**Kick-off: walking space station arm, ground unit**

We sell robotic work on space stations and build our own equipment for it. Customers want to see the work done before they sign, and our operators need something to train on. We need a ground unit of a seven-axis, double-ended arm that walks end over end between anchor points, together with those anchor points and a test stand. We will build ten a year.

- Either end can be the base. One docking action holds the arm and gives it power and data.
- Payload: 5 kg, on Earth, anywhere in reach.
- Reach: at least 1.45 m from the shoulder pitch axis to the far docking face.
- Stretched out, it fits a case 2.2 m long inside.
- Mass: arm 55 kg at most, stand and anchor points 100 kg.
- Joint speed: at least 55°/s unloaded.
- Tool position within 1.5 mm after calibration.
- Air at −20 to +60 °C.
- Supply: 48 V DC, 200 W at most.
- If the supply fails, the arm holds where it is and its computer stays up for an hour.
- Two-channel emergency stop, from the arm and from the room.
- No cable where a handrail can catch it.
- It steers itself onto the floor anchor point.
- A dead arm can be freed by hand.

The stand bolts to our test room's floor frame. One anchor point faces out from an upright surface, 1.1 m above the floor. The other faces up from the floor, 1.2 m in front.

Build cost should stay under €120,000 a set.

We have a general machine shop with assembly benches. Within a day's drive are foundries, forges, moulders, sheet metal and welding shops, printing bureaus, extruders, platers and board assemblers.

---

**An arm without a fixed shoulder**

Walking shapes this arm more than the payload does. After each step the wrist is the shoulder, so the joints at both ends take turns at carrying nearly the whole arm. I budget 5.6 kg for each end, 5.2 kg for each of the four shoulder and wrist housings with its drive, and 10.2 and 7.8 kg for the links with the elbow's housings: 50 kg. Stretched level with 5 kg at the tip, the masses beyond the shoulder pitch axis sum to about 43 kg m, and × 9.81 that is 420 N m. The docking face lies 276 mm further back and sees about 550 N m.

Two limits bracket the link length. With 800 mm between pitch axes the arm measures 2,211 mm and misses the case. With 600 mm it still reaches, but the link is then 406 mm long, and drive, battery and power board need 422 mm in a row. I take 670.5 mm. The reach to the docking face is 1,617 mm and the length over the hooks 1,952 mm. The elbow steps the links 194.4 mm sideways, so their 110 mm tubes can fold beside each other.

**One drive, seven times**

The usual layout puts small drives at the wrist. Here they would fail on the second step. The elbow and the two rolls beside it carry only about half as much and could be smaller, but seven equal drives suit the cost aim: one set of drawings and fixtures, and seventy of each piece a year instead of forty and thirty.

Three planetary stages would be cheaper than a strain wave gear. But 3 arcmin of play at 1,646 mm is 1.4 mm, nearly the whole position allowance from one joint. So each drive has a 160:1 strain wave set and a frameless 3.4 N m motor: 3.4 × 160 × 0.68 = 370 N m, which I rate at 368. The gear bears 484 N m as a repeated peak. The rating is short of the 420 N m at full stretch. A larger gear would add mass at all seven joints and raise the load it has to carry, so I accept a limit near full stretch. At 1,750 rpm the output turns at 65.6°/s, which I rate at 64.9.

The output runs in one 70 x 100 x 13 crossed roller bearing. A moment of 550 N m on its 84.2 mm roller circle acts like 2 × 550 / 0.0842 = 13 kN, against a static rating of 27.7 kN. A spring-applied brake of 3.2 N m holds 3.2 × 160 = 512 N m with the power off. Encoders sit on both motor and output; one step of 19 bits is 0.02 mm at full reach.

Cable loops outside the joints would catch on handrails, and slip rings for power, EtherCAT and USB would cost more at every joint. I make the drive hollow instead. Two 5 mm strands and a 3 mm USB lead run through a 17 mm sleeve, gripped by a grommet at each end, 169 mm apart. Half a turn lengthens the outermost lead by only 0.6 mm. The driver board is a ring round the same hole.

The drive's rings, housing and shaft are turned from 7075. Twelve M4 tie bolts clamp motor and gear to the joint ring.

**Housings and links**

Six identical tee housings join the drives. Castings would need patterns and still have every fit machined, which sixty a year don't repay, so they are milled from 7075 with 3.5 mm walls. Their caps, and the wings round the cameras, are printed in PA12, since moulds wouldn't pay either.

A link in one piece would have to be hollowed 238 mm deep from each end. I split it lengthwise into two milled 6061 shells, joined by 24 M4 and four M3 screws. One shell has a window for the electronics. Its 2 mm cover closes the link against twist, so it gets eight M5 screws and eight dowels, reamed in place.

**Holding on**

An electromagnet lets go when the supply fails, so the latch is a screw that locks itself. A clamp of force F on a ring of radius R stays shut up to F × R / 2. At 50 mm radius, 550 N m needs 22 kN; at 96 mm it needs 11.5 kN. I use the full 200 mm diameter.

A 6 kN screw drive lifts a spool that swings three hooks under the anchor ring's lips. The spool works on 44 mm tails and the hooks bear close to their pivots, at an estimated lever of 11 mm under load. With friction of 0.1 that gives 6 × 43.6 / (11 + 6.1) = 15 kN, so the faces stay shut to about 720 N m. Three sloping lobes take the torque. Claws and spool are hardened 420 steel, and the anchor ring is 304. Sixteen spring pins in the middle carry supply, data and stop lines in the same action. In normal use a latch motor runs only while the other end reports itself clamped.

Two cameras at each end steer by marker plates beside the floor anchor.

**Power and stop**

Full torque at full speed would be 368 × 1.13 rad/s = 416 W. The controller therefore limits speed and torque together to stay within 200 W. Lowering the stretched arm at full speed returns about 420 × 1.13 × 0.68 = 320 W. For those few seconds a 50 W, 6.8 ohm resistor takes 54² / 6.8 = 429 W at 54 V. Its cut-out opens at 100 °C, clear of 60 °C air.

A 36 V, 3 Ah battery rides in the upper link: 108 Wh, or 1.8 h at an estimated 60 W standby. Both stop channels start at the live anchor point, run through the room's contacts and the button on the elbow, and drop all the brakes when opened. The battery doesn't feed them, so losing the supply stops the arm too.

**The stand**

A welded steel frame would be stiff but heavy, and would need machining after welding. I use 90 x 90 slotted aluminium profile with gussets. A 10 mm plate carries the upright anchor; its top is bent back onto a saddle across the two top beams. The floor anchor sits on a 15 mm plate across two rails.

**Putting it together**

Each drive is built and run in on the bench, then screwed into its tee or link. The arm is joined from the shoulder outward, the harness fed through each flange and plugged at mid-travel. Between a tee's tube and its branch no straight driver fits, so the bolts there have hexagon heads. The noses go on after the shells, then the caps, and the battery's cover last. For service, a 2.5 mm key through a small hole beside each drive lifts its brake on supply or battery power, with the arm held up. A 5 mm key from behind the anchor turns a dead latch.

**Check**

- Either end as base: met; both ends have the same grapple.
- One docking action: missed. It clamps the arm and connects supply and data, but the faces stay shut only to 720 N m, and a hard stop may ask 880. The latch drive must grow, as the weak spot below shows.
- 5 kg anywhere in reach: missed. Full stretch asks 420 N m against 368 rated. It holds there on its brakes, or for seconds under power; within the rated torque I estimate 1.4 m from the shoulder. The gear also wants a mean of no more than 281 N m over a duty cycle. Question to the buyer: would 5 − 52 / (9.81 × 1.617) = 1.7 kg do at full stretch, less what a larger latch drive adds at the tip? If not, all seven drives must grow; whether they can within the 55 − 50 = 5 kg left to the arm is to be worked out.
- Reach: met, 1,617 mm. Case: met, 1,952 mm.
- Mass: budgeted at 50 kg for the arm and 90 kg for stand and anchor points, without the hoist's gantry. Both are to be weighed, and the larger latch drives must fit into the arm's last 5 kg.
- Speed: met with no load on the joint, 64.9°/s. At rated torque the supply allows less than half of that. If "unloaded" means the arm without payload in any pose, it is missed: lifting it stretched at 55°/s takes (420 − 79) × 0.96 = 327 W. The buyer must say which he means, and whether he would then allow more supply. The motor alone would need 327 / 0.68 = 480 W, or 10 A at 48 V, so the anchor points' 10 A fuses and supply plugs would have to grow too.
- Position within 1.5 mm: to be tested.
- −20 to +60 °C: to be tested. At 60 °C the aluminium round the front motor bearing grows about 0.023 mm more than the bearing, which uses up its 0.02 mm press. So the bearing must also be bonded in with retaining compound; the bond is to be tested hot.
- 48 V, 200 W: left to the controller's limit; the draw is to be measured with several joints moving.
- Supply failure: met, 512 N m of brake and 1.8 h of battery; the cold end is to be tested.
- Two-channel stop: met. A hard brake stop may put 880 N m on the docking face and, until the latch drive has grown, open it for a moment; to be tested.
- Cables: met, none crosses a joint outside.
- Steering onto the floor anchor: to be tested. The upright anchor has no markers.
- Freeing by hand: met at the upright anchor. On the floor, the key goes in between the rails, where 90 mm are free under the anchor's plate. It must reach 15 + 38 + 23 + 6 = 82 mm up to the bottom of the latch screw's socket, so a 90 mm leg fits, its tip starting in the plate's hole; whether a hand can turn it there is to be tried. If not, the plate must be unscrewed from its rails and lifted with the arm. A hoist must carry the arm before a key frees latch or brake, and before the plate is unscrewed. A wheeled gantry with a 250 kg chain hoist and a sling for each link therefore comes with the set. Its hook reaches 3 m, since an arm that stands straight up from the upright anchor ends at 1.11 + 1.62 + 0.03 = 2.76 m.
- Anchor points: places met, one 1,112 mm above the floor, the other 1,190 mm in front of the upright plate. The bolts to the room's floor frame are still to be sized, and need its hole pattern from the buyer.
- Cost: not costed; quotes for the whole set, gantry included, must be summed against the €120,000 before release. The common drive, the printed covers, the milled housings without tooling and the slotted profile serve it.

One more weak spot: at friction of 0.2 the clamp falls to 11 kN and the faces open at 540 N m, below the 550 N m load. The hooks must be kept greased. Staying shut in a hard stop at that friction takes 2 × 880 / 0.096 = 18.3 kN; with a tenth to spare, the screw drive must grow to 1.1 × 18.3 × (11 + 12.2) / 43.6 = 11 kN. Well greased, it then clamps with 11 × 43.6 / 17.1 = 28 kN, so all that carries the clamp, from the drive's bridge to the anchor ring, must be recalculated, and the spool, which 6 kN already bring within 0.5 mm of the nose, needs more travel.

Not yet in the model that follows:

- larger latch drive and the parts that it loads, which hold up its release
- larger joint drives, if the buyer wants them
- larger supply fuses and plugs, if the buyer wants 55°/s against the arm's own weight
- retaining compound at the front motor bearings
- bolts to the room's floor frame
- the hoist with its gantry and slings

design.py (build123d, millimetres) builds the pieces and their assembly, and ends with product, the parts list, where each made piece names the folder of its shop programs. Its other words: bodies: what moves as one, the first standing still; joins: how the copies of a body hold; joints: a tree, each at 0 in the pose drawn; loops: pins that close a linkage; couples: gears, screws, belts and cables; cables: drawn only; order: each copy with the way it comes from, and how far; show: about six seconds of the product at work; stands: false if it is held, hung or bolted down; mounted: what a wall, door or bench holds; yearly: how many are made in a year; spec: the ratings, loads, sizes and flows of such a product; drives: what moves each axis; tools: tool points with their payload; tolerances: datums, sizes and fits that matter, by piece. Part 1 of 4:

FILE: design.py
"""Seven-axis, double-ended inchworm arm, latched to its test stand."""
import math

from build123d import *


# ---------------------------------------------------------------- axes
POSE = (5.5, -58.5, 56, -95, 102.5, 26.5, 34.5)  # axes 1 to 7, from the stretched arm
REACH = (180, 170, 180, 170, 180, 170, 180)  # to each side of the stretched arm
SPAN = 670.5  # between the pitch axes
FACE = 83  # from the crossing of a housing's axes to its two flanges
THROW = 28.4  # from a drive's seat to its output face
LINK_L = SPAN - 2 * FACE - THROW
RATIO = 160

# ---------------------------------------------------------------- the flange that all joints share
TUBE_D, FLANGE_D, FLANGE_T = 110, 134, 8
BOLT_R, BOLTS, BOLT_START = 61, 8, 22.5
PILOT_D, PILOT_PLAY, PILOT_L, PILOT_DEEP = 110, 0.1, 3, 3.2
DOWEL_D, DOWEL_AT = 4, 45
PLAY = 0.03  # comes off the shaft of a slip fit
PRESS = 0.02  # a reamer this much under size holds an m6 dowel in aluminium
BOND = 0.02  # gap for retaining compound
SNUG = 0.01  # play of a pilot that centres the gear; a k5 bearing seat is this much over size
PIN_PLAY = 0.05  # a reamed hole that slips over a dowel
EDGE = 0.5  # lead-in on turned edges
EDGE_BREAK = 0.3  # cut on the open edges of the link shells and the stand's bent plates, which are too large to tumble
PITCH = {2: 0.4, 2.5: 0.45, 3: 0.5, 4: 0.7, 5: 0.8, 6: 1, 8: 1.25}
CLEAR = {2: 2.4, 2.5: 2.9, 3: 3.4, 4: 4.5, 5: 5.5, 6: 6.6, 8: 9}
HEAD_ROOM = {4: 8, 5: 10, 8: 15}  # counterbores

# ---------------------------------------------------------------- tee housing and caps
TEE_REAR, BRANCH_D, BLEND_R = 76, 108, 8
TEE_BORE, BRANCH_BORE, LIP_D, LIP_L = 103, 101, 92, 10
PAD_W, PAD_TOP, PAD_END, PAD_FOOT, PAD_SIDES = 22, 59.5, -20, 1.5, (90, 180, 270)
PAD_ROWS, PAD_COLUMN = (-67, -56, -39, -28), 5.5
CAP_D, CAP_H, CAP_WALL, CAP_R, CAP_SCREW_R, CAP_SEAT, FLUTE_W = 106, 38.5, 2, 6, 50, 4, 8
CAP_VENT_D, CAP_VENT_R, CAP_VENT_AT = 3, 37, 67.5
STOP_CAP_H, WELL_Z, WELL_TOP_D, WELL_D = 27, 8, 72, 46  # the stop button sits in a well

# ---------------------------------------------------------------- drive module; z runs back from the housing's flange
RING_T, GAP = 10, 8
LUG_W, LUG_H, LUG_BORE, LUG_ROOT = 14, 7, 121, 3.2  # the lug that shows in each joint's gap; the joint is zeroed from it
XR_D, XR_OD, XR_B = 70, 100, 13  # crossed roller bearing 70 x 100 x 13
CLAMP_D, CLAMP_T, CLAMP_R, CLAMP_SINK, CLAMP_SCREWS = 119, 4, 53.5, 9, 16
NIP, OUTPUT_WEB = 0.05, 6  # both bearing seats are faced this much shorter than the bearing measures
SEAL_D, SEAL_OD, SEAL_W, SEAL_STOP_D = 80, 88, 3, 85  # the seal is pressed flush into the clamp, against a shoulder
SEAL_EDGE = 2.2  # from its face to its lip's edge, which so runs 1.3 inside the end of the hard-anodised land
SEAL_SQUEEZE = (0.8, 0.3)  # on the diameters of its lip and its back: 14% of its section
MODULE_D, GEAR_PILOT, GEAR_PD = 101, 86, 81.28
CUP_Z, CUP_BOSS, CUP_BOSS_T, CUP_BORE, CUP_SCREW_R, CUP_RING_T = 4, 56, 7, 26, 20.5, 3
SPLINE_Z, SPLINE_W = 28, 14
TIE_R, TIES, TIE_START = 47, 12, 15
GEAR_DOWELS, GEAR_DOWEL_L = 4, 16  # between the tie bolts; alone they bear a brake stop of 750 N m, at 4 kN and 125 MPa on the hole each
GEAR_DOWEL_PLAY = 0.15  # in the spline, which its pilot alone centres; the tie bolts' grip carries the drive's peak, and the dowels bear beyond it
HUB_Z = -5
WAVE_SCREW_R, WAVE_SEAT_Z = 17, 31
MOTOR_Z = SPLINE_Z + SPLINE_W
# The wave generator runs within 0.013 of the spline's axis: it is pressed on the shaft, the front bearing is pressed on both rings, and that seat and the spline's pilot are cut in one chucking.
FRONT_BEARING, FRONT_BEARING_Z = (40, 52, 7), 46  # 6808, C3
REAR_BEARING, REAR_BEARING_Z = (30, 42, 7), 94.5  # 6806
STATOR_D, STATOR_GAP, STATOR_BORE, STACK_Z, STACK_L, WINDING_H, ROTOR_BORE = 85, 0.05, 63, 59.5, 32, 5.5, 51
END_Z, BRAKE_Z, BRAKE_D, BRAKE_L, BRAKE_SCREW_R = 100, 104, 72, 16, 32.5
MOTOR_FLUTE_D, MOTOR_FLUTE_R, MOTOR_FLUTE_Z, RING_FLUTE_Z = 22, 55.5, MOTOR_Z + 8, PILOT_L + 1  # they lighten motor housing and joint ring between the tie bolts
DRUM_HOLES, DRUM_HOLE_D, DRUM_HOLE_R = 14, 6, 21  # and these the rotor's drum
BEARING_BOSS_D, FRONT_POCKET_D, FRONT_POCKET_Z = 60, STATOR_D - 3, MOTOR_Z + 5.5  # the motor housing's front wall is pocketed round the bearing
SHAFT_BORE, BRAKE_SEAT, BRAKE_FLATS, RING_SEAT = 23, 29.5, 27.5, 27
SLEEVE_D, SLEEVE_BORE, SLEEVE_Z = 22, 17, HUB_Z + 1.5
SHAFT_SEAL_OD, SHAFT_SEAL_W = 28, 4  # between rotor shaft and sleeve: it keeps the gear's grease off brake and encoders
SLEEVE_BEARING = (20, 27, 4)  # 6704
RIM_D, RIM_H = 76, 2  # rims on the end plate and the encoder carrier centre both on the brake
HEAD_D, HEAD_T, HEAD_SCREW_R, DISC_D, DISC_T, AIR, RING_SCREW_L = 58, 2.2, 26.8, 49, 5, 0.3, 8  # ring encoders
CARRIER_Z, CARRIER_WEB = BRAKE_Z + BRAKE_L, 5
MOTOR_RING_Z = CARRIER_Z + 0.5
CARRIER_TOP = MOTOR_RING_Z + DISC_T + AIR + HEAD_T + CARRIER_WEB
CARRIER_H, OUTPUT_RING_Z, SLEEVE_BEARING_Z = CARRIER_TOP - CARRIER_Z, CARRIER_TOP + HEAD_T + AIR, CARRIER_TOP - SLEEVE_BEARING[2]
BOARD_D, BOARD_T, BOARD_POST = 86, 1.6, 12
BOARD_Z = CARRIER_TOP + BOARD_POST
GROMMET_HOLE, GROMMET_SQUEEZE, GROMMET_D, GROMMET_LIP, GROMMET_HEAD = 18, 0.8, 22, 1.5, 4  # one in the driver board and one in the output flange grip the harness at both ends of its twist
HARNESS_D, USB_D, LANE, USB_LANE, LANE_AT = 5, 3, 3, 4.5, 21
LEAD_R, LEAD_AT, NOTCH_R, NOTCH_W, HARNESS_NOTCH_W = 39.5, 240, 35.5, 12, 14  # notches open to the edge, so that leads go in with their plugs on
RELEASE_D, RELEASE_Z = 3.2, BOARD_Z - 1.6  # a 2.5 mm key through this hole presses the board's side-push switch, which lifts the brake
BRAKE_SCREWS_AT, POSTS_AT = 90, 30

# ---------------------------------------------------------------- links: two shells, split on the plane y = 0
LINK_BORE, LINK_ROOM, RAIL_X, MODULE_END, ROOM_FROM, INNER_R = 103, 104, 44.5, 112, 82, 8
NECK_D, NECK_HALF, NECK_FROM = 103.6, 44.3, 84  # the hatch shell's room under its ramp
PANEL_Y, PANEL_T, PANEL_FROM, PANEL_TO = 48.5, 3, 114, 452
PANEL_PAIRS, PANEL_SINGLES = ((7, 122), (21, 134), (21, 210), (21, 340), (21, 354)), (347, 406)  # M3 holes in the flat
HATCH_Y, HATCH_LEDGE, RAMP_T, HATCH_FROM, HATCH_TO = 32, 6.5, 4.5, 163, 435
HATCH_W, HATCH_T, WINDOW_W, HATCH_SCREW_X, HATCH_SCREWS = 86, 2, 62, 37, 4
# The cover closes the link against twist. The arm's weight shears each screw with 0.9 kN, and it grips with 1.4; at the drives' peak the dowel beside it takes the rest of 2.4 kN, at 100 MPa on the sheet.
# The dowel holes are reamed through cover and shell while the two are screwed together; they stay a pair.
HATCH_DOWEL_D, HATCH_DOWEL_L, HATCH_DOWEL_STEP, HATCH_DOWEL_PLAY = 5, 8, 12, 0.02
SEAM_X, SEAM_FROM, SEAM_PITCH, SEAM_SCREWS, SEAM_SEAT, SCALLOP_X, SCALLOP_D = 50, 119, 30.5, 12, 4, 51, 10
SEAM_DOWEL_D, SEAM_DOWELS = 3, ((SEAM_X, 134), (-SEAM_X, 439))
RIB_X, RIB_T, RIB_TO, RIB_SCREW_X, RIB_SCREWS = 66, 5, 67, 60.5, (25, 52)
RIB_FROM = 15.5  # the rib stops short of the flange, for the disc cutter
BUTTON_Z, SOCKETS_X, SOCKETS_Z, PANEL_HOLE = 207, -17, (275, 310), 16.2  # 16 mm panel holes
BATTERY, BATTERY_Z, BATTERY_EAR = (59, 41, 138), 259, (8, 7)  # room for 3 x 2 x 2 cells, two places of it for the protection board; the screws go into ears beyond the cells
COMPUTER, COMPUTER_Z = (56, 24, 84), 376
POWER_BOARD, POWER_Z, POWER_HOLES, SPACER = (56, 84), 380, (48, 76), 8  # the junction board on the computer's lid has the same outline
DUMP, DUMP_AT, DUMP_FOOT, DUMP_TAG = (14.2, 14.8, 49.1), (14, 270), 2.5, 11.7  # 50 W braking resistor
DUMP_HOLES, CUT_OUT = [(s * 10.7, s * 19.85) for s in (-1, 1)], (7, 20, 4)

# ---------------------------------------------------------------- grapple; z runs to the nose, x to the fin
SHELL_D, SHELL_L, SHOULDER_D, SHOULDER_Z, CONE_Z = 200, 144, 170, 13, 60
SHELL_BORE, SHELL_ROOM, SHELL_TOP_BORE = 172, 193, 102
SHELL_RECESS = ((SHELL_BORE, 35), (184, 53), (184, 57), (179, CONE_Z), (179, 120), (SHELL_BORE, 126))  # leaves 3.2 under panels and pockets
SHELL_VENT_D, SHELL_VENT_R, SHELL_VENT_AT, SHELL_VENT_L = 8, 77, 60, 20
FACETS, CLAWS = (60, 180, 300), (0, 120, 240)
PANEL_DEEP, PANEL_Z, PANEL_HALF, PANEL_R, PANEL_FOOT = 2.5, (17, 55), 24.5, 6, 1.5  # the six sunk panels of the cone
POCKET_X, POCKET_W, POCKET_Z, POCKET_R = 93, 60, (64, 113), 6
FACET_Z, FACET_X = 117, (97, 90)
NOSE_T, NOSE_WEB, NOSE_RECESS, NOSE_SCREW_R, NOSE_SCREW_AT, NOSE_SEAT = 20.6, 5.6, 170, 92, 26, 10
NOSE_END = SHELL_L + NOSE_T
NOSE_LAND_D, NOSE_RELIEF = 184, 0.3  # only the rim bears on the fixture
KEY_WAY = 7  # a 5 mm key passes fixture, pin block and nose on the axis, and turns the latch's screw by hand
WING_R, WING_X, WING_SCREWS_Z, WING_WALL, CAMERA_Y, CAMERA_Z = 150, -24, (68, 81, 94), 2, 121, 108
WING_BACK, WING_FRONT = ((-99, 50), (-88, 122)), ((47, 88), (30, 146))
WING_SHELF, WING_TOP, PLATE_T = 114, 36, 2
WING_FOOT, WING_PEAK, WING_RIDGE, WING_BROW = (-66, 76, WING_SHELF), (-40, 131, 54), (-24, 86, WING_TOP), (44, 86, WING_TOP)
WING_CORNER, WING_CHEEK = (-33, 146, WING_SHELF), (-10, WING_R, 58)
WING_PLATE_SCREWS, WING_SEAT_Y, FIN_SEAT_X = ((33, 112), (-30, 140), (-83, 112)), 103, 104
WING_LIP_R = 0.6  # rounds the feather edge where the roof runs out on the shell's cone
WING_SLOT_Y, WING_SLOTS = 116, ((20, 122, 18, 9), (-35, 98, 14, 8))  # in the front and the back: from x outward, at z, length and width
FIN_ROOT, FIN_TIP, FIN_SCREW_Y, FIN_Z = (88, 88, 35), (141, 46, 15), 12, 126
FIN_HOLE_D, FIN_HOLE_X = 4, 112
LOBE_W, LOBE_H, LOBE_X, LOBE_DRAFT = 56, 14.5, 82, 30
LOBE_SEAT = LOBE_W - 0.02  # the notches are gauged so that their flanks seat just before the faces do: no play in twist
KEY_D, KEY_L, KEY_OUT, KEY_R, KEY_AT, KEY_HOLE = 6, 16, 6, 91.5, 95, 9  # a third of a turn out, the key pin lands on the fixture's face: no contact touches and no hook gets under
PIVOT_X, PIVOT_Z, PIN_D, PIN_L, TAIL_L, TAIL_D, TAIL_RISE, SWING = 70, 126, 8, 40, 44, 10, 8, 21
CLAW_BORE = PIN_D + 0.1  # room for what hardening moves
CLAW_W, HOOK_W, HOOK_Z, HOOK_X, TIP_Z = 20, 48, 183, 93, 194
SHANK_T, SHANK_X, HOOK_LAND, HOOK_RELIEF = 10, 69, (76, 79), 0.8  # the hook bears on a land near the pivot's line; its root and its tip stand clear
CLAW_WINDOW, CLAW_WINDOW_X, CORNER_R = (62, CLAW_W + 4), 50, 4.2  # inside corners for an 8 mm cutter
CHEEK_T, CLEVIS_X, CLEVIS_SCREW_X, CLEVIS_H = 10, (61, 88), 79, 25
STROKE = TAIL_L * (math.sin(math.radians(TAIL_RISE)) + math.sin(math.radians(SWING - TAIL_RISE)))
GROOVE_W, SPOOL_D, SPOOL_CORE, SPOOL_T, SPOOL_DISC_T = TAIL_D + 0.1, 62, 30, 3, 4
SPOOL_ROOT_R = 4  # the flange carries the whole clamp; its round ends short of the tails and the guide pin
GROOVE_Z = PIVOT_Z + TAIL_L * math.sin(math.radians(TAIL_RISE)) - GROOVE_W / 2
SCREW_D, SCREW_LEAD, SCREW_SOCKET, GUIDE_D, GUIDE_L, GUIDE_R = 10, 1.5, 5, 6, 50, 24
NUT_D, NUT_L, NUT_FLANGE_D, NUT_FLANGE_T, NUT_SCREW_R, SPOOL_PLAY = 16, 13, 30, 5, 12, 0.1  # the spool's holes have room for what hardening moves
PILLAR_R, PILLAR_L, BRIDGE_T, BRIDGE_ARM_W = 48, 50, 10, 20
GEARHEAD_D, GEARHEAD_L, GEARHEAD_R, GEARHEAD_PILOT = 42, 60, 17, 22
BRIDGE_Z = SHELL_L - PILLAR_L - BRIDGE_T
LATCH_BOARD_D, LATCH_BOARD_POST, LATCH_BOARD_R, LATCH_BOARD_HOLE = 100, 20, 37, GEARHEAD_D + 2
LEAD_WAY, DUCT_D = 8, 15  # the leads of cameras and pins pass these holes with their plugs on
# The hooks touch with the spool's disc 2.8 from the sensor, and the full clamp bends claws and nose by 2.3 more at the spool: a sensor of 1.5 mm switches at half of it.
SENSOR_D, SENSOR_L, SENSOR_PITCH, SENSOR_R, SENSOR_AT, SENSOR_ZONE = 8, 16, 1, 20, 180, (16, 1.5)  # a counterbore keeps the web away from its face
CARRIER_D, CARRIER_END, PIN_BLOCK_D, CARRIER_EAR_R, CARRIER_EARS, DUCT_R, DUCT_AT = 66, 190, 30, 39, (60, 195, 300), 41, 165
PIN_FLANGE_D, PIN_BLOCK_FLAT, BLOCK_SEAT_Y, BLOCK_SCREW_Z = 38, 13.5, 30, CARRIER_END - 10  # a flat clocks the pin block, and two screws hold it

# ---------------------------------------------------------------- fixture and stand
FIXTURE_H, FIXTURE_LIP, SLOT_W = 38, 75.5, 58
FIXTURE_THREAD, FIXTURE_SINK = 17.5, 6  # its screw holes go through, in line with the nose's: unbolted, a latched fixture lets those screws out
FIXTURE_BORE, RELIEF_R, RELIEF_HALF, LIP_LEAD = 162, 11, 40, 5  # the bore is relieved between the three lips
CONTACT_D, CONTACT_POST, CONTACT_SCREW_R, CONTACT_SOCKET_X = 64, 7, 27, 19
PROFILE, GROOVES, PROFILE_WALL = 90, (-31.5, -13, 13, 31.5), 2.4  # groove 6 profile
GROOVE, GROOVE_LIP, GROOVE_SIDE, GROOVE_DEEP, GROOVE_ROOM = 6.2, 3, 6.4, 9.4, 11.4
CORE_D, CORE_AT, CORE_BOSS_D = 6.8, 27.5, 12.5
# Four M8 screws in its core holes hold each post's foot. A brake stop of 750 N m pulls on one with 4 kN at most, under its preload of 6; a gusset's four nuts bear 7 kN.
FOOT_SEAT, FOOT_SINK_D, FOOT_THREAD = 12, 14, 22
STAND_W, STAND_H, STAND_L, TOP_BEAM_Z = 720, 1125, 770, 1025
WALL_BEAM_L = 1000
GUSSET_L, GUSSET_T, GUSSET_SCREW = 68, 6, 57
BASE_X, BASE_Z, BASE_T, BEND_R = 0, 1112, 10, 16  # the bends lie across the plate's grain
BASE_W, BASE_FROM, BASE_TO, EAR_FROM, EAR_TO, EAR_SCREWS_Z, GRID = 614, 1005, 1230, 976, 1060, (998, 1038), 57.5
BASE_NOTCH_W, BASE_NOTCH_H = 206, 11
SADDLE_Y, SADDLE_W, SADDLE_H, SADDLE_PITCH = 205, 150, BASE_TO - 2 * BASE_T - TOP_BEAM_Z, 50
SHELF_W, SHELF_SCREWS_X = 690, (105, 315)  # the base plate's top is bent back and screwed to the saddle
RAIL_L, RAIL_GAP = 1500, 110
DOCK_X, DOCK_Y, DOCK_PLATE, DOCK_T, DOCK_SINK = -110, -1200, (210, 290), 15, 9
MARKER, MARKER_Y, MARKER_T, TARGET_SCREW_Y = (92, 130), 167, 10, 224
SUPPLY_D, SUPPLY_HOLE, SUPPLY_HOLE_X, PLUG_D, SUPPLY_END, DOCK_LEAD_L = 7, 38, 13, 22, (-800, 90), 400
CLIP_Y, DOCK_CLIP_X, WASHER_T = 190, -150, 1  # a clip takes the pull on each supply lead

# ---------------------------------------------------------------- catalogue units
CROSSED_ROLLER_BEARING_D = 70  # bore
CROSSED_ROLLER_BEARING_OD = 100  # outer diameter
CROSSED_ROLLER_BEARING_B = 13  # width
CROSSED_ROLLER_BEARING_PITCH = 84.2  # rollers' circle
CROSSED_ROLLER_BEARING_ROLLER = 4.9  # roller diameter, about
CROSSED_ROLLER_BEARING_SEAM = 100  # diameter at which the split shows
EMERGENCY_STOP_D = 16  # threaded body in the hole
EMERGENCY_STOP_COLLAR = 20  # collar diameter
EMERGENCY_STOP_COLLAR_H = 5  # collar height
EMERGENCY_STOP_HEAD = 30  # mushroom head diameter
EMERGENCY_STOP_HEAD_H = 14  # head height
EMERGENCY_STOP_RISE = 27  # head's top above the panel, without a key
EMERGENCY_STOP_TRAVEL = 4  # travel to the latch
EMERGENCY_STOP_KEY_D = 0  # lock barrel in the head, 0 for twist release
EMERGENCY_STOP_PANEL = 2  # panel thickness that it is drawn for
EMERGENCY_STOP_MAX_PANEL = 3.5  # thickest panel
EMERGENCY_STOP_NUT = 20  # fixing ring diameter
EMERGENCY_STOP_NUT_H = 4  # fixing ring height
EMERGENCY_STOP_DEEP = 28  # depth behind the panel's front, without solder tabs
EMERGENCY_STOP_BLOCK_W = 8.8  # width of one contact block
EMERGENCY_STOP_BLOCK_L = 17.8  # length of the contact blocks
EMERGENCY_STOP_BLOCKS = 2  # contact blocks side by side
EMERGENCY_STOP_SCREW = 0  # head of a terminal screw, turned from behind (0: solder tabs)
EMERGENCY_STOP_TERM_W = 2.8  # solder tab's width (0: screw terminals)
EMERGENCY_STOP_TERM_T = 0.5  # solder tab's thickness
EMERGENCY_STOP_TERM_L = 6  # solder tab's length
SLOT_NUT_L = 17  # length along the groove
SLOT_NUT_W = 10.6  # width under the lips
SLOT_NUT_B = 5  # thickness under the lips
SLOT_NUT_EDGE = 3.2  # height of the upright sides, above the bevels
SLOT_NUT_NECK = 5.9  # width of the rib that stands in the opening
SLOT_NUT_RIB = 0.9  # height of that rib
SLOT_NUT_END = 6  # from the thread's axis to the near end
SLOT_NUT_BALL = 3  # diameter of the sprung ball
SLOT_NUT_OUT = 1.2  # the ball stands out, pressed in by the groove's floor
FLANGE_BOLT_D = 5  # thread, major diameter
FLANGE_BOLT_L = 16  # length under the flange
FLANGE_BOLT_S = 8  # across flats
FLANGE_BOLT_K = 5.4  # head height with the flange
FLANGE_BOLT_DC = 11.8  # flange diameter
FLANGE_BOLT_EDGE = 1  # flange thickness at its edge
P_CLIP_D = 7  # diameter of the cable that it holds
P_CLIP_W = 12  # width of the steel band
P_CLIP_T = 0.8  # thickness of the band
P_CLIP_LINER = 1.5  # thickness of the rubber under the band
P_CLIP_BEND = 1.5  # inner radius of the upper leg's bend
P_CLIP_HOLE = 5.3  # screw hole
P_CLIP_HX = 12.0  # from the bundle's axis to the screw
P_CLIP_END = 18.0  # from the bundle's axis to the legs' end
P_CLIP_RUN = 4.36  # straight rubber on the lower leg
P_CLIP_ARC = 278  # how far the rubber goes round the loop
P_CLIP_WIDE = 14.4  # width over the rubber

UP, DOWN = (Align.CENTER, Align.CENTER, Align.MIN), (Align.CENTER, Align.CENTER, Align.MAX)
FLIP = Rot(180, 0, 0)
TURNED_OVER = Rot(0, 0, LANE_AT + 90) * FLIP * Rot(0, 0, -LANE_AT - 90)  # a grommet's holes stay in their lanes
FRONT, SIDE = Pos(0, 0, -FACE), Pos(FACE, 0, 0) * Rot(0, 90, 0)  # a tee's two flanges


def polar(r, angle):
    return r * math.cos(math.radians(angle)), r * math.sin(math.radians(angle))


def around(r, angles, z=0, flip=False):
    """Places on a circle, looking up, or down if flipped."""
    return [Pos(*polar(r, a), z) * (FLIP if flip else Pos()) for a in angles]


def evenly(count, start=0):
    return [start + k * 360 / count for k in range(count)]


def facing(angle, r=0, z=0):
    """A place at radius r that looks outward; its y runs along the axis."""
    return Rot(0, 0, angle) * Location(Plane((r, 0, z), x_dir=(0, 1, 0), z_dir=(1, 0, 0)))


def along_y(x, y, z, way):
    return Pos(x, y, z) * Rot(-90 * way, 0, 0)


# Sockets on the boards, in each board's frame
DRIVER_SOCKETS = {"sleeve power": polar(35, 127), "sleeve data": (-3, 36), "chain power": polar(36, 66), "chain data": (12.5, 21.5), "phases": (19.5, -17), "thermistor": (-15, -10),
                  "brake": (-21, 10.5), "motor encoder": (-24, 0), "output encoder": (-24, -13)}
GRAPPLE_SOCKETS = {"harness power": polar(39, 128), "harness data": (0, 44), "motor": (42, 0), "computer": (-15, -30.5), "tool": (-13, -42.5), "left camera": (-2.5, -42.5), "right camera": (8, -42.5),
                   "pins power": polar(40, -158), "pins data": (-21, -34), "sensor": (-20, -24)}  # this row underneath
POWER_SOCKETS = {"shoulder power": (10, 33), "shoulder data": (-9, 35), "elbow power": (10, -33), "elbow data": (-9, -35), "battery": (-14, 24)}
JUNCTION_SOCKETS = {"wrist power": (10, 33), "wrist data": (-9, 35), "elbow power": (10, -33), "elbow data": (-9, -35), "resistor": (17, 21), "button": (-20, 24), "stop": (-19, -22),
                    "computer power": (20, -21), "computer data": (1, -21)}
POWER_SOCKET_H, SIGNAL_SOCKET_H, PHASE_SOCKET_H, PLUG_H, PHASE_PLUG_H, PIN_R, PINS = 9, 4, 16, 18, 26, 11, 16
PEG_D, PEG_X, PEG_Y, PHASE_PITCH = 3, 10.87, 2.33, 5.7  # of the phases' Mega-Fit header

BOLT_ANGLES, TIE_ANGLES = evenly(BOLTS, BOLT_START), evenly(TIES, TIE_START)
RING_FLUTES = [a for a in evenly(TIES) if a not in evenly(GEAR_DOWELS)]
NOSE_SCREWS = [a + s * NOSE_SCREW_AT for a in FACETS for s in (-1, 1)]
GEARHEAD_SCREWS = evenly(4, 15)
NOSE_DOWELS = [(WING_X, s * 90) for s in (-1, 1)]
LANES = {"power": polar(-LANE, LANE_AT), "data": polar(LANE, LANE_AT), "usb": polar(USB_LANE, LANE_AT - 90)}
CLEVIS_SCREW_Y = CLAW_W / 2 + 0.1 + CHEEK_T / 2
SEAM = [(s * SEAM_X, SEAM_FROM + k * SEAM_PITCH) for s in (-1, 1) for k in range(SEAM_SCREWS)]
RIB_HOLES = [(s * RIB_SCREW_X, z) for s in (-1, 1) for z in RIB_SCREWS]
HATCH_Z, HATCH_L = (HATCH_FROM + HATCH_TO) / 2, HATCH_TO - HATCH_FROM - 2
WINDOW_L, WINDOW_R = HATCH_L - 16, INNER_R + 0.5
HATCH_HOLES = [(s * HATCH_SCREW_X, HATCH_Z + (k - 1.5) * (HATCH_L - 24) / (HATCH_SCREWS - 1)) for s in (-1, 1) for k in range(HATCH_SCREWS)]
HATCH_DOWELS = [(x, z + math.copysign(HATCH_DOWEL_STEP, HATCH_Z - z)) for x, z in HATCH_HOLES]
PANEL_HOLES = [(s * x, z) for x, z in PANEL_PAIRS for s in (-1, 1)] + [(0, z) for z in PANEL_SINGLES]
POST_X, BACK_Y = (STAND_W - PROFILE) / 2, STAND_L - PROFILE
EAR_SCREWS = [(s * (POST_X + groove), z) for s in (-1, 1) for groove in GROOVES[2:] for z in EAR_SCREWS_Z]
DOCK_SCREWS = [(s * (DOCK_PLATE[0] / 2 - 15), t * ((RAIL_GAP + PROFILE) / 2 + groove)) for s in (-1, 1) for t in (-1, 1) for groove in GROOVES]  # 280 N on a nut at the drives' peak
MARKER_SCREWS = [(s * 35, 115) for s in (-1, 1)]
SHELF_SCREWS = [(s * x, t * SADDLE_PITCH) for s in (-1, 1) for x in SHELF_SCREWS_X for t in (-1, 1)]
SADDLE_SEATS = [Pos(0, k * SADDLE_PITCH) * facing(a, STAND_W / 2 + BASE_T, PROFILE / 2 + t * GROOVES[-1]) for a in (180, 0) for k in (-1, 0, 1) for t in (-1, 1)]


def corners(w, l, middle=0):
    return [(s * w / 2, middle + t * l / 2) for s in (-1, 1) for t in (-1, 1)]


BATTERY_HOLES, COMPUTER_HOLES = (BATTERY[0] - 13, BATTERY[2] + BATTERY_EAR[0]), (COMPUTER[0] - 10, COMPUTER[2] - 10)
CORES = corners(2 * CORE_AT, 2 * CORE_AT)
DUMP_SCREWS = [(DUMP_AT[0] + x, DUMP_AT[1] + z) for x, z in DUMP_HOLES]


def section(*points, edge=EDGE):
    """Half section of a round piece from (diameter, z) points; square outside corners are broken."""
    ring = [Vector(d / 2, z) for d, z in points]
    turn = sum(a.cross(b).Z for a, b in zip(ring, ring[1:] + ring[:1]))
    outline = []
    for before, here, after in zip(ring[-1:] + ring, ring, ring[1:] + ring[:1]):
        a, b = here - before, after - here
        broken = edge and here.X and a.cross(b).Z * turn > 0 and abs(a.dot(b)) < 1e-6 and min(a.length, b.length) > 2.3 * edge
        outline += [here - a.normalized() * edge, here + b.normalized() * edge] if broken else [here]
    with BuildSketch(Plane.XZ) as sketch:
        with BuildLine():
            Polyline(*outline, close=True)
        make_face()
    return sketch.sketch


def annulus(bore, outer, z0, z1, edge=EDGE):
    return section((bore, z0), (outer, z0), (outer, z1), (bore, z1), edge=edge)


def drill(places, d, depth):
    """Holes that go down from each place."""
    with Locations(*places):
        Cylinder(d / 2, depth, align=DOWN, mode=Mode.SUBTRACT)


def tap(places, d, depth):
    """Blind threads, drilled three pitches deeper."""
    drill(places, d, depth)
    drill(places, d - PITCH[d], depth + 3 * PITCH[d])


def flange_holes(face):
    """Screw and dowel holes of a flange whose face lies at the given place, with the metal above it."""
    drill([face * p for p in around(BOLT_R, BOLT_ANGLES, FLANGE_T)], CLEAR[5], FLANGE_T)
    drill([face * p for p in around(BOLT_R, [DOWEL_AT], FLANGE_T)], DOWEL_D + PIN_PLAY, FLANGE_T)
    drill([face * Pos(0, 0, PILOT_DEEP)], PILOT_D, PILOT_DEEP)


# ================================================================ housings and caps
def tee_form():
    with BuildPart() as tee:
        with Locations(FRONT):
            Cylinder(TUBE_D / 2, FACE + TEE_REAR, align=UP)
        with Locations(SIDE):
            Cylinder(BRANCH_D / 2, FACE, align=DOWN)
        fillet(tee.edges().filter_by(GeomType.BSPLINE), BLEND_R)
        with Locations(FRONT, SIDE * FLIP):
            Cylinder(FLANGE_D / 2, FLANGE_T, align=UP)
        pad = FACE - FLANGE_T + PAD_END
        with BuildSketch(*[facing(a, PAD_TOP, FLANGE_T - FACE) for a in PAD_SIDES]):
            Rectangle(PAD_W, pad, align=(Align.CENTER, Align.MIN))
            Rectangle(PAD_W + 2 * PAD_FOOT, PAD_FOOT, align=(Align.CENTER, Align.MIN))
            with Locations(*[(s * (PAD_W / 2 + PAD_FOOT), PAD_FOOT) for s in (-1, 1)]):
                Circle(PAD_FOOT, mode=Mode.SUBTRACT)
        extrude(amount=-7)
    return tee.part


def make_tee_housing():
    form = tee_form()
    with BuildPart() as tee:
        add(form)
        drill([Pos(0, 0, TEE_REAR - LIP_L)], TEE_BORE, FACE + TEE_REAR)
        drill([Pos(0, 0, TEE_REAR)], LIP_D, LIP_L)
        drill([SIDE], BRANCH_BORE, FACE)
        flange_holes(FRONT)
        flange_holes(SIDE * Rot(0, 0, 90) * FLIP)
        for face in (FRONT, SIDE * FLIP):
            with Locations(face):
                Cone(PILOT_D / 2 + EDGE, PILOT_D / 2, EDGE, align=UP, mode=Mode.SUBTRACT)
        tap(around(CAP_SCREW_R, BOLT_ANGLES, TEE_REAR), 3, 7)
        tap([facing(a, PAD_TOP, z) * Pos(s * PAD_COLUMN, 0) for a in PAD_SIDES for z in PAD_ROWS for s in (-1, 1)], 3, 4.5)
        drill([FRONT * facing(90, TUBE_D / 2, RELEASE_Z)], RELEASE_D, TUBE_D - TEE_BORE)
    return tee.part


def fluted_cap(height, well):
    inside = CAP_D - 2 * CAP_WALL
    with BuildPart() as cap:
        Cylinder(CAP_D / 2, height, align=UP)
        fillet(cap.edges().sort_by(Axis.Z)[-1], CAP_R)
        revolve(section((0, 0), (inside, 0), (inside, height - CAP_R), (CAP_D - 2 * CAP_R, height - CAP_WALL), (0, height - CAP_WALL), edge=0), Axis.Z, mode=Mode.SUBTRACT)
        revolve(section((LIP_D - 4, -2), (LIP_D - 0.4, -2), (LIP_D - 0.4, 0), (CAP_D - 2, 0), (CAP_D - 2, CAP_WALL), (LIP_D - 4, CAP_WALL)), Axis.Z)
        with BuildSketch():
            with PolarLocations(CAP_SCREW_R + 5, BOLTS, BOLT_START):
                SlotCenterToCenter(10, FLUTE_W + 2 * CAP_WALL + 0.6)
            Circle(inside / 2 + 0.5, mode=Mode.INTERSECT)
        extrude(amount=height - CAP_WALL + 0.5)
        with BuildSketch(Plane.XY.offset(CAP_SEAT)):
            with PolarLocations(CAP_SCREW_R + 5, BOLTS, BOLT_START):
                SlotCenterToCenter(10, FLUTE_W)
        extrude(amount=height, mode=Mode.SUBTRACT)
        drill(around(CAP_SCREW_R, BOLT_ANGLES, CAP_SEAT), CLEAR[3], CAP_SEAT)
        if well:
            revolve(section((0, WELL_Z - CAP_WALL), (WELL_D + 2, WELL_Z - CAP_WALL), (WELL_TOP_D + 4, height - 1), (0, height - 1), edge=0), Axis.Z)
            revolve(section((0, WELL_Z), (WELL_D, WELL_Z), (WELL_TOP_D, height), (0, height), edge=0), Axis.Z, mode=Mode.SUBTRACT)
            drill([Pos(0, 0, WELL_Z)], PANEL_HOLE, CAP_WALL)
        else:
            drill(around(CAP_VENT_R, [CAP_VENT_AT], height), CAP_VENT_D, CAP_WALL)
    return cap.part


def make_cap():
    return fluted_cap(CAP_H, well=False)


def make_stop_cap():
    return fluted_cap(STOP_CAP_H, well=True)


# ================================================================ drive module
def make_joint_ring():
    front = NIP - XR_B  # the clamp presses the split outer ring shut
    with BuildPart() as ring:
        revolve(section((XR_OD, front), (LUG_BORE, front), (LUG_BORE, -RING_T - LUG_H), (FLANGE_D, -RING_T - LUG_H), (FLANGE_D, 0), (PILOT_D - PILOT_PLAY, 0), (PILOT_D - PILOT_PLAY, PILOT_L),
                        (MODULE_D, PILOT_L), (MODULE_D, SPLINE_Z), (GEAR_PILOT - SNUG, SPLINE_Z), (GEAR_PILOT - SNUG, 0), (XR_OD, 0)), Axis.Z)
        with BuildSketch(Plane.XY.offset(-RING_T)) as gap:  # the rim is milled away but for the lug
            Circle(FLANGE_D / 2 + 5)
            Circle((CLAMP_D - 3) / 2, mode=Mode.SUBTRACT)
            Rectangle(FLANGE_D, LUG_W, align=(Align.MAX, Align.CENTER), mode=Mode.SUBTRACT)
            fillet(gap.vertices().filter_by(lambda v: -CLAMP_D / 2 < v.X < 0), LUG_ROOT)
        extrude(amount=-LUG_H, mode=Mode.SUBTRACT)
        drill(around(BOLT_R, BOLT_ANGLES), 5, RING_T)
        drill(around(BOLT_R, [DOWEL_AT]), DOWEL_D - PRESS, RING_T)
        tap(around(CLAMP_R, evenly(CLAMP_SCREWS), front, flip=True), 4, 7.5)
        drill(around(MOTOR_FLUTE_R, RING_FLUTES, SPLINE_Z), MOTOR_FLUTE_D, SPLINE_Z - RING_FLUTE_Z)
        tap(around(TIE_R, TIE_ANGLES, SPLINE_Z), 4, 11)
        drill(around(TIE_R, evenly(GEAR_DOWELS), SPLINE_Z), DOWEL_D - PRESS, GEAR_DOWEL_L / 2 + 1)
    return ring.part


def make_bearing_clamp():
    front = -XR_B - CLAMP_T
    with BuildPart() as clamp:
        revolve(section((SEAL_OD, front), (CLAMP_D, front), (CLAMP_D, -XR_B), (SEAL_STOP_D, -XR_B), (SEAL_STOP_D, front + SEAL_W), (SEAL_OD, front + SEAL_W), edge=0.3), Axis.Z)
        with Locations(*around(CLAMP_R, evenly(CLAMP_SCREWS), front, flip=True)):
            CounterSinkHole(CLEAR[4] / 2, CLAMP_SINK / 2, counter_sink_angle=90)
    return clamp.part


def make_output_hub():
    with BuildPart() as hub:
        revolve(section((SLEEVE_BORE + 1, HUB_Z), (XR_D - 0.01, HUB_Z), (XR_D - 0.01, 0), (SEAL_D, 0), (SEAL_D, CUP_Z - 1), (CUP_BOSS, CUP_Z - 1), (CUP_BOSS, CUP_Z),
                        (CUP_BORE - SNUG, CUP_Z), (CUP_BORE - SNUG, CUP_Z + 5), (SLEEVE_D, CUP_Z + 5), (SLEEVE_D, SLEEVE_Z), (SLEEVE_BORE + 1, SLEEVE_Z)), Axis.Z)
        drill(around(CUP_SCREW_R, evenly(BOLTS), CUP_Z), CLEAR[8], CUP_Z - HUB_Z)
    return hub.part


def make_output_flange():
    back, floor = -RING_T - GAP, -RING_T - GAP - OUTPUT_WEB
    with BuildPart() as flange:
        revolve(section((PILOT_D - 8, -THROW - PILOT_L), (PILOT_D - PILOT_PLAY, -THROW - PILOT_L), (PILOT_D - PILOT_PLAY, -THROW), (FLANGE_D, -THROW), (FLANGE_D, back), (SEAL_D, back), (SEAL_D, -XR_B),
                        (XR_D - 0.01, -XR_B), (XR_D - 0.01, HUB_Z - NIP), (CUP_BORE, HUB_Z - NIP), (CUP_BORE, floor + BOARD_T), (GROMMET_HOLE, floor + BOARD_T), (GROMMET_HOLE, floor), (PILOT_D - 8, floor)), Axis.Z)
        drill(around(BOLT_R, BOLT_ANGLES, back), 5, THROW)
        drill(around(BOLT_R, [DOWEL_AT], back), DOWEL_D - PRESS, THROW)
        drill(around(CUP_SCREW_R, evenly(BOLTS)), 8, THROW)
    return flange.part


def make_cup_washer():
    with BuildPart() as washer:
        revolve(annulus(CUP_BORE, CUP_BOSS, 0, CUP_RING_T), Axis.Z)
        drill(around(CUP_SCREW_R, evenly(BOLTS), CUP_RING_T), CLEAR[8], CUP_RING_T)
    return washer.part


def make_motor_housing():
    seat, pilot, front, wall = FRONT_BEARING[1] - PRESS, GEAR_PILOT - SNUG, MOTOR_Z + 2.5, FRONT_BEARING_Z + FRONT_BEARING[2]
    with BuildPart() as housing:
        revolve(section((pilot, MOTOR_Z), (MODULE_D, MOTOR_Z), (MODULE_D, END_Z), (STATOR_D + STATOR_GAP, END_Z), (STATOR_D + STATOR_GAP, STACK_Z), (STATOR_D - 2.2, STACK_Z), (STATOR_D - 2.2, wall),
                        (seat, wall), (seat, FRONT_BEARING_Z), (seat - 3.5, FRONT_BEARING_Z), (seat - 3.5, front), (pilot, front)), Axis.Z)
        revolve(annulus(BEARING_BOSS_D, FRONT_POCKET_D, FRONT_POCKET_Z, wall, edge=0), Axis.Z, mode=Mode.SUBTRACT)
        drill(around(MOTOR_FLUTE_R, evenly(TIES), END_Z), MOTOR_FLUTE_D, END_Z - MOTOR_FLUTE_Z)
        drill(around(TIE_R, TIE_ANGLES, END_Z), CLEAR[4], END_Z - MOTOR_Z)
    return housing.part


def make_motor_end_plate():
    pilot, seat, shoulder = STATOR_D + STATOR_GAP - PLAY, REAR_BEARING[1] + BOND, REAR_BEARING_Z + REAR_BEARING[2] + 0.3  # only the front bearing locates the shaft
    with BuildPart() as plate:
        revolve(section((seat, REAR_BEARING_Z), (REAR_BEARING[1] + 8, REAR_BEARING_Z), (REAR_BEARING[1] + 8, END_Z - 2), (pilot, END_Z - 2), (pilot, END_Z), (MODULE_D, END_Z), (MODULE_D, BRAKE_Z),
                        (RIM_D, BRAKE_Z), (RIM_D, BRAKE_Z + RIM_H), (BRAKE_D + PLAY, BRAKE_Z + RIM_H), (BRAKE_D + PLAY, BRAKE_Z), (seat - 3.5, BRAKE_Z), (seat - 3.5, shoulder), (seat, shoulder)), Axis.Z)
        drill(around(TIE_R, TIE_ANGLES, BRAKE_Z), CLEAR[4], BRAKE_Z - END_Z)
        drill(around(BRAKE_SCREW_R, evenly(3, BRAKE_SCREWS_AT), BRAKE_Z), 3, 6)
        with BuildSketch(Plane.XY.offset(REAR_BEARING_Z)):  # the phase leads' way out
            with PolarLocations(NOTCH_R + NOTCH_W, 1, LEAD_AT):
                SlotOverall(2 * NOTCH_W, NOTCH_W)
        extrude(amount=BRAKE_L, mode=Mode.SUBTRACT)
    return plate.part


def make_rotor_shaft():
    nose, rotor, end = MOTOR_Z + 1, STACK_Z - 2, MOTOR_RING_Z + DISC_T
    front, rear, step = FRONT_BEARING_Z + FRONT_BEARING[2], REAR_BEARING_Z + REAR_BEARING[2], MOTOR_RING_Z  # the step sets the encoder's gap
    with BuildPart() as shaft:
        revolve(section((SHAFT_SEAL_OD, nose), (FRONT_BEARING[0] + SNUG, nose), (FRONT_BEARING[0] + SNUG, front), (FRONT_BEARING[0] + 3.5, front), (FRONT_BEARING[0] + 3.5, front + 2), (ROTOR_BORE + 4, front + 2),
                        (ROTOR_BORE + 4, rotor), (ROTOR_BORE - PLAY, rotor), (ROTOR_BORE - PLAY, REAR_BEARING_Z - 2), (REAR_BEARING[0] + 3.5, REAR_BEARING_Z - 2), (REAR_BEARING[0] + 3.5, REAR_BEARING_Z),
                        (REAR_BEARING[0] + SNUG, REAR_BEARING_Z), (REAR_BEARING[0] + SNUG, rear), (BRAKE_SEAT - PLAY, rear + 1), (BRAKE_SEAT - PLAY, step), (RING_SEAT - PLAY, step),
                        (RING_SEAT - PLAY, end), (SHAFT_BORE, end), (SHAFT_BORE, nose + SHAFT_SEAL_W), (SHAFT_SEAL_OD, nose + SHAFT_SEAL_W)), Axis.Z)
        with Locations(*[Pos(s * (BRAKE_FLATS / 2 + 5), 0, BRAKE_Z + 1) for s in (-1, 1)]):
            Box(10, 20, BRAKE_L, align=UP, mode=Mode.SUBTRACT)  # flats for the brake's hub
        tap(around(WAVE_SCREW_R, evenly(4), nose, flip=True), 3, 9.5)
        drill(around(DRUM_HOLE_R, evenly(DRUM_HOLES), REAR_BEARING_Z - 2), DRUM_HOLE_D, STACK_L + 2)
    return shaft.part


def make_cable_sleeve():
    """Lines the spinning bore, and brings the output's angle back to the second encoder."""
    seat, end = SLEEVE_BEARING[0] - 0.01, OUTPUT_RING_Z + DISC_T
    with BuildPart() as sleeve:  # the cone leads the seal's lip on
        revolve(section((SLEEVE_BORE, SLEEVE_Z), (SLEEVE_D - PLAY, SLEEVE_Z), (SLEEVE_D - PLAY, SLEEVE_BEARING_Z - 3), (seat, SLEEVE_BEARING_Z - 0.5), (seat, end), (SLEEVE_BORE, end), edge=0.3), Axis.Z)
    return sleeve.part


def make_encoder_carrier():
    web, seat, rim = CARRIER_TOP - CARRIER_WEB, SLEEVE_BEARING[1] + BOND, CARRIER_Z - RIM_H
    with BuildPart() as carrier:
        revolve(section((HEAD_D + 0.1, CARRIER_Z), (BRAKE_D + PLAY, CARRIER_Z), (BRAKE_D + PLAY, rim), (RIM_D, rim), (RIM_D, CARRIER_TOP), (seat, CARRIER_TOP), (seat, SLEEVE_BEARING_Z),
                        (seat - 2, SLEEVE_BEARING_Z), (seat - 2, web), (HEAD_D + 0.1, web), edge=0.3), Axis.Z)
        drill(around(BRAKE_SCREW_R, evenly(3, BRAKE_SCREWS_AT), CARRIER_TOP), CLEAR[3], CARRIER_H)
        drill(around(BRAKE_SCREW_R, evenly(3, POSTS_AT), CARRIER_TOP), 3, CARRIER_H)
        drill(around(HEAD_SCREW_R, evenly(4, 45), CARRIER_TOP), 2, CARRIER_WEB)
        with Locations((-BRAKE_SCREW_R, 0, web)):
            Box(14, 8, CARRIER_H, align=DOWN, mode=Mode.SUBTRACT)  # way out for the motor encoder's lead
    return carrier.part


def ring_board(d, hole, post_r, start, notches=(), pegs=()):
    with BuildPart() as board:
        with BuildSketch():
            Circle(d / 2)
            Circle(hole / 2, mode=Mode.SUBTRACT)
            for angle, width in notches:  # leads pass here
                with PolarLocations(NOTCH_R + width, 1, angle):
                    SlotOverall(2 * width, width, mode=Mode.SUBTRACT)
            with PolarLocations(post_r, 3, start):
                Circle(1.6, mode=Mode.SUBTRACT)
            for peg in pegs:
                with Locations(peg):
                    Circle(PEG_D / 2, mode=Mode.SUBTRACT)
        extrude(amount=BOARD_T)
    return board.part


def make_driver_board():
    x, y = DRIVER_SOCKETS["phases"]
    return ring_board(BOARD_D, GROMMET_HOLE, BRAKE_SCREW_R, POSTS_AT, ((0, HARNESS_NOTCH_W), (180, NOTCH_W), (LEAD_AT, NOTCH_W)), [(x + s * PEG_X, y + PEG_Y) for s in (-1, 1)])


# ================================================================ links
def hollow(d, half_width, z0, z1, *planes):
    """A room inside a link, as a ball mill leaves it; each plane (point, normal) bounds it further."""
    with BuildPart() as room:
        with Locations((0, 0, z0 + INNER_R)):
            Cylinder(d / 2 - INNER_R, z1 - z0 - 2 * INNER_R, align=UP, rotation=(0, 0, 90))
        for point, normal in (*[((s * half_width, 0, 0), (-s, 0, 0)) for s in (-1, 1) if half_width], *planes):
            split(bisect_by=Plane(point, z_dir=normal).offset(INNER_R), keep=Keep.TOP)
        offset(amount=INNER_R, kind=Kind.ARC)
    return room.part

def link_half(side, rooms, flat_y, flat_from, flat_to):
    """What the two shells of a link share: side 1 lies toward +y."""
    with BuildPart() as half:
        revolve(section((0, 0), (FLANGE_D, 0), (FLANGE_D, FLANGE_T), (TUBE_D, FLANGE_T), (TUBE_D, LINK_L - FLANGE_T), (FLANGE_D, LINK_L - FLANGE_T), (FLANGE_D, LINK_L),
                        (PILOT_D - PILOT_PLAY, LINK_L), (PILOT_D - PILOT_PLAY, LINK_L + PILOT_L), (0, LINK_L + PILOT_L), edge=0), Axis.Z)
        for s in (-1, 1):
            with BuildSketch(Plane.XZ) as rib:
                with Locations((s * (RIB_X + TUBE_D / 2 - 1.2) / 2, (RIB_FROM + RIB_TO) / 2)):
                    Rectangle(RIB_X - TUBE_D / 2 + 1.2, RIB_TO - RIB_FROM)
                with Locations((s * (TUBE_D / 2 - 0.2 + INNER_R / 2), RIB_TO + INNER_R / 2)):
                    Rectangle(INNER_R, INNER_R)
                with Locations((s * (TUBE_D / 2 - 0.2 + INNER_R), RIB_TO + INNER_R)):
                    Circle(INNER_R, mode=Mode.SUBTRACT)
            extrude(amount=RIB_T, both=True)
        with BuildSketch(Plane.YZ):
            rise = TUBE_D / 2 + 5 - flat_y
            with BuildLine():
                Polyline(*[(side * y, z) for y, z in ((flat_y, flat_from), (flat_y, flat_to), (flat_y + rise, flat_to + rise), (flat_y + rise, flat_from - rise))], close=True)
            make_face()
        extrude(amount=TUBE_D / 2, both=True, mode=Mode.SUBTRACT)
        split(bisect_by=Plane.XZ, keep=Keep.BOTTOM if side > 0 else Keep.TOP)
        for room in (hollow(LINK_BORE, 0, -20, MODULE_END), *rooms):
            add(room, mode=Mode.SUBTRACT)
        flange_holes(Pos())
        drill(around(BOLT_R, BOLT_ANGLES, LINK_L), 5, FLANGE_T)
        drill(around(BOLT_R, [-DOWEL_AT], LINK_L), DOWEL_D - PRESS, FLANGE_T)
    return half.part


def panel_form():
    room = hollow(LINK_ROOM, RAIL_X, ROOM_FROM, LINK_L + 20, ((0, PANEL_Y - PANEL_T, 0), (0, -1, 0)))
    return link_half(1, [room], PANEL_Y, PANEL_FROM, PANEL_TO)


def make_panel_shell():
    shell = panel_form()
    with BuildPart() as half:
        add(shell)
        tap([along_y(x, 0, z, -1) for x, z in SEAM], 4, 9.5)
        drill([along_y(x, 0, z, -1) for x, z in RIB_HOLES], 3, RIB_T)
        drill([along_y(x, 0, z, -1) for x, z in SEAM_DOWELS], SEAM_DOWEL_D - PRESS, 7)
        drill([along_y(x, PANEL_Y, z, 1) for x, z in PANEL_HOLES], 3, PANEL_T + 2)
        drill([along_y(0, PANEL_Y, RELEASE_Z, 1)], RELEASE_D, PANEL_T)
    return half.part


def hatch_form():
    floor = HATCH_Y - HATCH_LEDGE
    rooms = [hollow(LINK_ROOM, RAIL_X, ROOM_FROM, LINK_L + 20, ((0, -floor, 0), (0, 1, 0))),
             hollow(NECK_D, NECK_HALF, NECK_FROM, HATCH_FROM + 30, ((0, RAMP_T - HATCH_Y, HATCH_FROM), (0, 1, -1)))]
    return link_half(-1, rooms, HATCH_Y, HATCH_FROM, HATCH_TO)


def make_hatch_shell():
    shell = hatch_form()
    with BuildPart() as half:
        add(shell)
        with BuildSketch(Plane.XZ.offset(SEAM_SEAT)):
            with Locations(*[(math.copysign(SCALLOP_X, x), z) for x, z in SEAM]):
                Circle(SCALLOP_D / 2)
        extrude(amount=TUBE_D / 2, mode=Mode.SUBTRACT)
        with BuildSketch(Plane.XZ):
            with Locations((0, HATCH_Z)):
                RectangleRounded(WINDOW_W, WINDOW_L, WINDOW_R)
        extrude(amount=HATCH_Y, mode=Mode.SUBTRACT)
        drill([along_y(x, 0, z, 1) for x, z in SEAM], CLEAR[4], SEAM_SEAT)
        drill([along_y(x, 0, z, 1) for x, z in RIB_HOLES], CLEAR[3], RIB_T)
        drill([along_y(x, 0, z, 1) for x, z in SEAM_DOWELS], SEAM_DOWEL_D + PIN_PLAY, 5)
        drill([along_y(x, -HATCH_Y, z, -1) for x, z in HATCH_HOLES], 5, 12)
        drill([along_y(x, -HATCH_Y, z, -1) for x, z in HATCH_DOWELS], HATCH_DOWEL_D - PRESS, 12)
    return half.part


def hatch(holes):
    """The cover's sheet; its y runs along the link."""
    with BuildPart() as cover:
        with BuildSketch():
            with Locations((0, HATCH_Z)):
                RectangleRounded(HATCH_W, HATCH_L, 4)
            for d, places in ((CLEAR[5], HATCH_HOLES), (HATCH_DOWEL_D + HATCH_DOWEL_PLAY, HATCH_DOWELS), *holes):
                with Locations(*places):
                    Circle(d / 2, mode=Mode.SUBTRACT)
        extrude(amount=HATCH_T)
    return cover.part


def make_battery_hatch():
    return hatch([(CLEAR[3], corners(*BATTERY_HOLES, BATTERY_Z) + corners(*POWER_HOLES, POWER_Z))])


def make_computer_hatch():
    return hatch([(CLEAR[3], corners(*COMPUTER_HOLES, COMPUTER_Z) + DUMP_SCREWS), (PANEL_HOLE, [(0, BUTTON_Z), *[(SOCKETS_X, z) for z in SOCKETS_Z]])])


def link_board():
    with BuildPart() as board:
        with BuildSketch():
            Rectangle(*POWER_BOARD)
            with Locations(*corners(*POWER_HOLES)):
                Circle(1.6, mode=Mode.SUBTRACT)
        extrude(amount=BOARD_T)
    return board.part


def make_power_board():
    return link_board()


def make_junction_board():
    return link_board()


# ================================================================ grapple
def cone_r(z):
    return (SHOULDER_D + (SHELL_D - SHOULDER_D) * (z - SHOULDER_Z) / (CONE_Z - SHOULDER_Z)) / 2


PANEL_CORNERS = [(s * round(polar(cone_r(PANEL_Z[k]), PANEL_HALF)[1]), PANEL_Z[k]) for s, k in ((-1, 0), (1, 0), (1, 1), (-1, 1))]


def shell_outline():
    with BuildSketch(Plane.XZ) as outline:
        with BuildLine():
            Polyline((0, 0), (cone_r(0), 0), (SHELL_D / 2, CONE_Z), (SHELL_D / 2, SHELL_L), (0, SHELL_L), close=True)
        make_face()
        fillet(outline.vertices().group_by(Axis.Y)[0].sort_by(Axis.X)[-1], SHOULDER_Z)
    return outline.sketch


def shell_room():
    """The inside below the cone: thin between the facets, with bosses for the screws."""
    with BuildSketch(Plane.XY.offset(CONE_Z)) as room:
        Circle(SHELL_ROOM / 2)
        with PolarLocations(SHELL_BORE / 2 + 0.5, 3, FACETS[0]):
            Rectangle(20, SHELL_D, align=(Align.MIN, Align.CENTER), mode=Mode.SUBTRACT)
        with Locations((POCKET_X - 1, 0)):
            Rectangle(20, SHELL_D, align=(Align.MIN, Align.CENTER), mode=Mode.SUBTRACT)
        with Locations(*[polar(NOSE_SCREW_R + 2.5, a) for a in NOSE_SCREWS], *NOSE_DOWELS):
            Circle(8, mode=Mode.SUBTRACT)
        offset(amount=-10.5)
        offset(amount=10.5)
    return room.sketch


def cone_panel():
    """One sunk panel of the cone, facing +x."""
    with BuildPart() as panel:
        with BuildSketch(Plane.YZ.offset(SHELL_D / 4)) as outline:
            with BuildLine():
                Polyline(*PANEL_CORNERS, close=True)
            make_face()
            fillet(outline.vertices(), PANEL_R)
        extrude(amount=SHELL_D / 2, dir=(1, 0, 0))
        Cone(cone_r(0) - PANEL_DEEP, cone_r(CONE_Z) - PANEL_DEEP, CONE_Z, align=UP, rotation=(0, 0, 180), mode=Mode.SUBTRACT)
        fillet(panel.faces().filter_by(GeomType.CONE).edges(), PANEL_FOOT)
    return panel.part


def make_grapple_shell():
    panel, room = cone_panel(), shell_room()
    with BuildPart() as shell:
        revolve(shell_outline(), Axis.Z)
        revolve(section((0, 0), (PILOT_D + 1, 0), (PILOT_D, EDGE), (PILOT_D, PILOT_DEEP), (SHELL_TOP_BORE, PILOT_DEEP), (SHELL_TOP_BORE, FLANGE_T), (SHELL_BORE - 16, FLANGE_T), *SHELL_RECESS, (SHELL_BORE, SHELL_L), (0, SHELL_L), edge=0),
                Axis.Z, mode=Mode.SUBTRACT)
        extrude(room, amount=SHELL_L, mode=Mode.SUBTRACT)
        with PolarLocations(0, 6, 30):
            add(panel, mode=Mode.SUBTRACT)
        for a in FACETS:
            with BuildSketch(facing(a, POCKET_X, sum(POCKET_Z) / 2)):
                RectangleRounded(POCKET_W, POCKET_Z[1] - POCKET_Z[0], POCKET_R)
            extrude(amount=10, mode=Mode.SUBTRACT)
            with BuildSketch(Plane.XZ.rotated((0, 0, a))):
                with BuildLine():
                    Polyline((FACET_X[0], FACET_Z), (SHELL_D / 2 + 1, FACET_Z), (SHELL_D / 2 + 1, SHELL_L), (FACET_X[1], SHELL_L), close=True)
                make_face()
            extrude(amount=SHELL_D / 2, both=True, mode=Mode.SUBTRACT)
        drill(around(BOLT_R, BOLT_ANGLES, FLANGE_T), CLEAR[5], FLANGE_T)
        drill(around(BOLT_R, [-DOWEL_AT], FLANGE_T), DOWEL_D + PIN_PLAY, FLANGE_T)
        drill(around(SHELL_VENT_R, [SHELL_VENT_AT], flip=True), SHELL_VENT_D, SHELL_VENT_L)
        tap(around(NOSE_SCREW_R, NOSE_SCREWS, SHELL_L), 5, 12)
        drill([Pos(x, y, SHELL_L) for x, y in NOSE_DOWELS], DOWEL_D - PRESS, 8)
        drill([along_y(WING_X, s * SHELL_D / 2, z, s) for s in (-1, 1) for z in WING_SCREWS_Z], 4, 20)
        drill([along_y(0, s * SHELL_D / 2, CAMERA_Z, s) for s in (-1, 1)], LEAD_WAY, 14)  # the cameras' leads
        drill([facing(0, SHELL_D / 2, FIN_Z) * Pos(s * FIN_SCREW_Y, 0) for s in (-1, 1)], 4, 10)
    return shell.part


def trapezoid(place, base, height):
    """A guide lobe or its notch seen along the radius; a negative height hangs down."""
    top = base - 2 * abs(height) * math.tan(math.radians(LOBE_DRAFT))
    with BuildSketch(place) as sketch:
        with BuildLine():
            Polyline((-base / 2, 0), (base / 2, 0), (top / 2, height), (-top / 2, height), close=True)
        make_face()
    return sketch.sketch
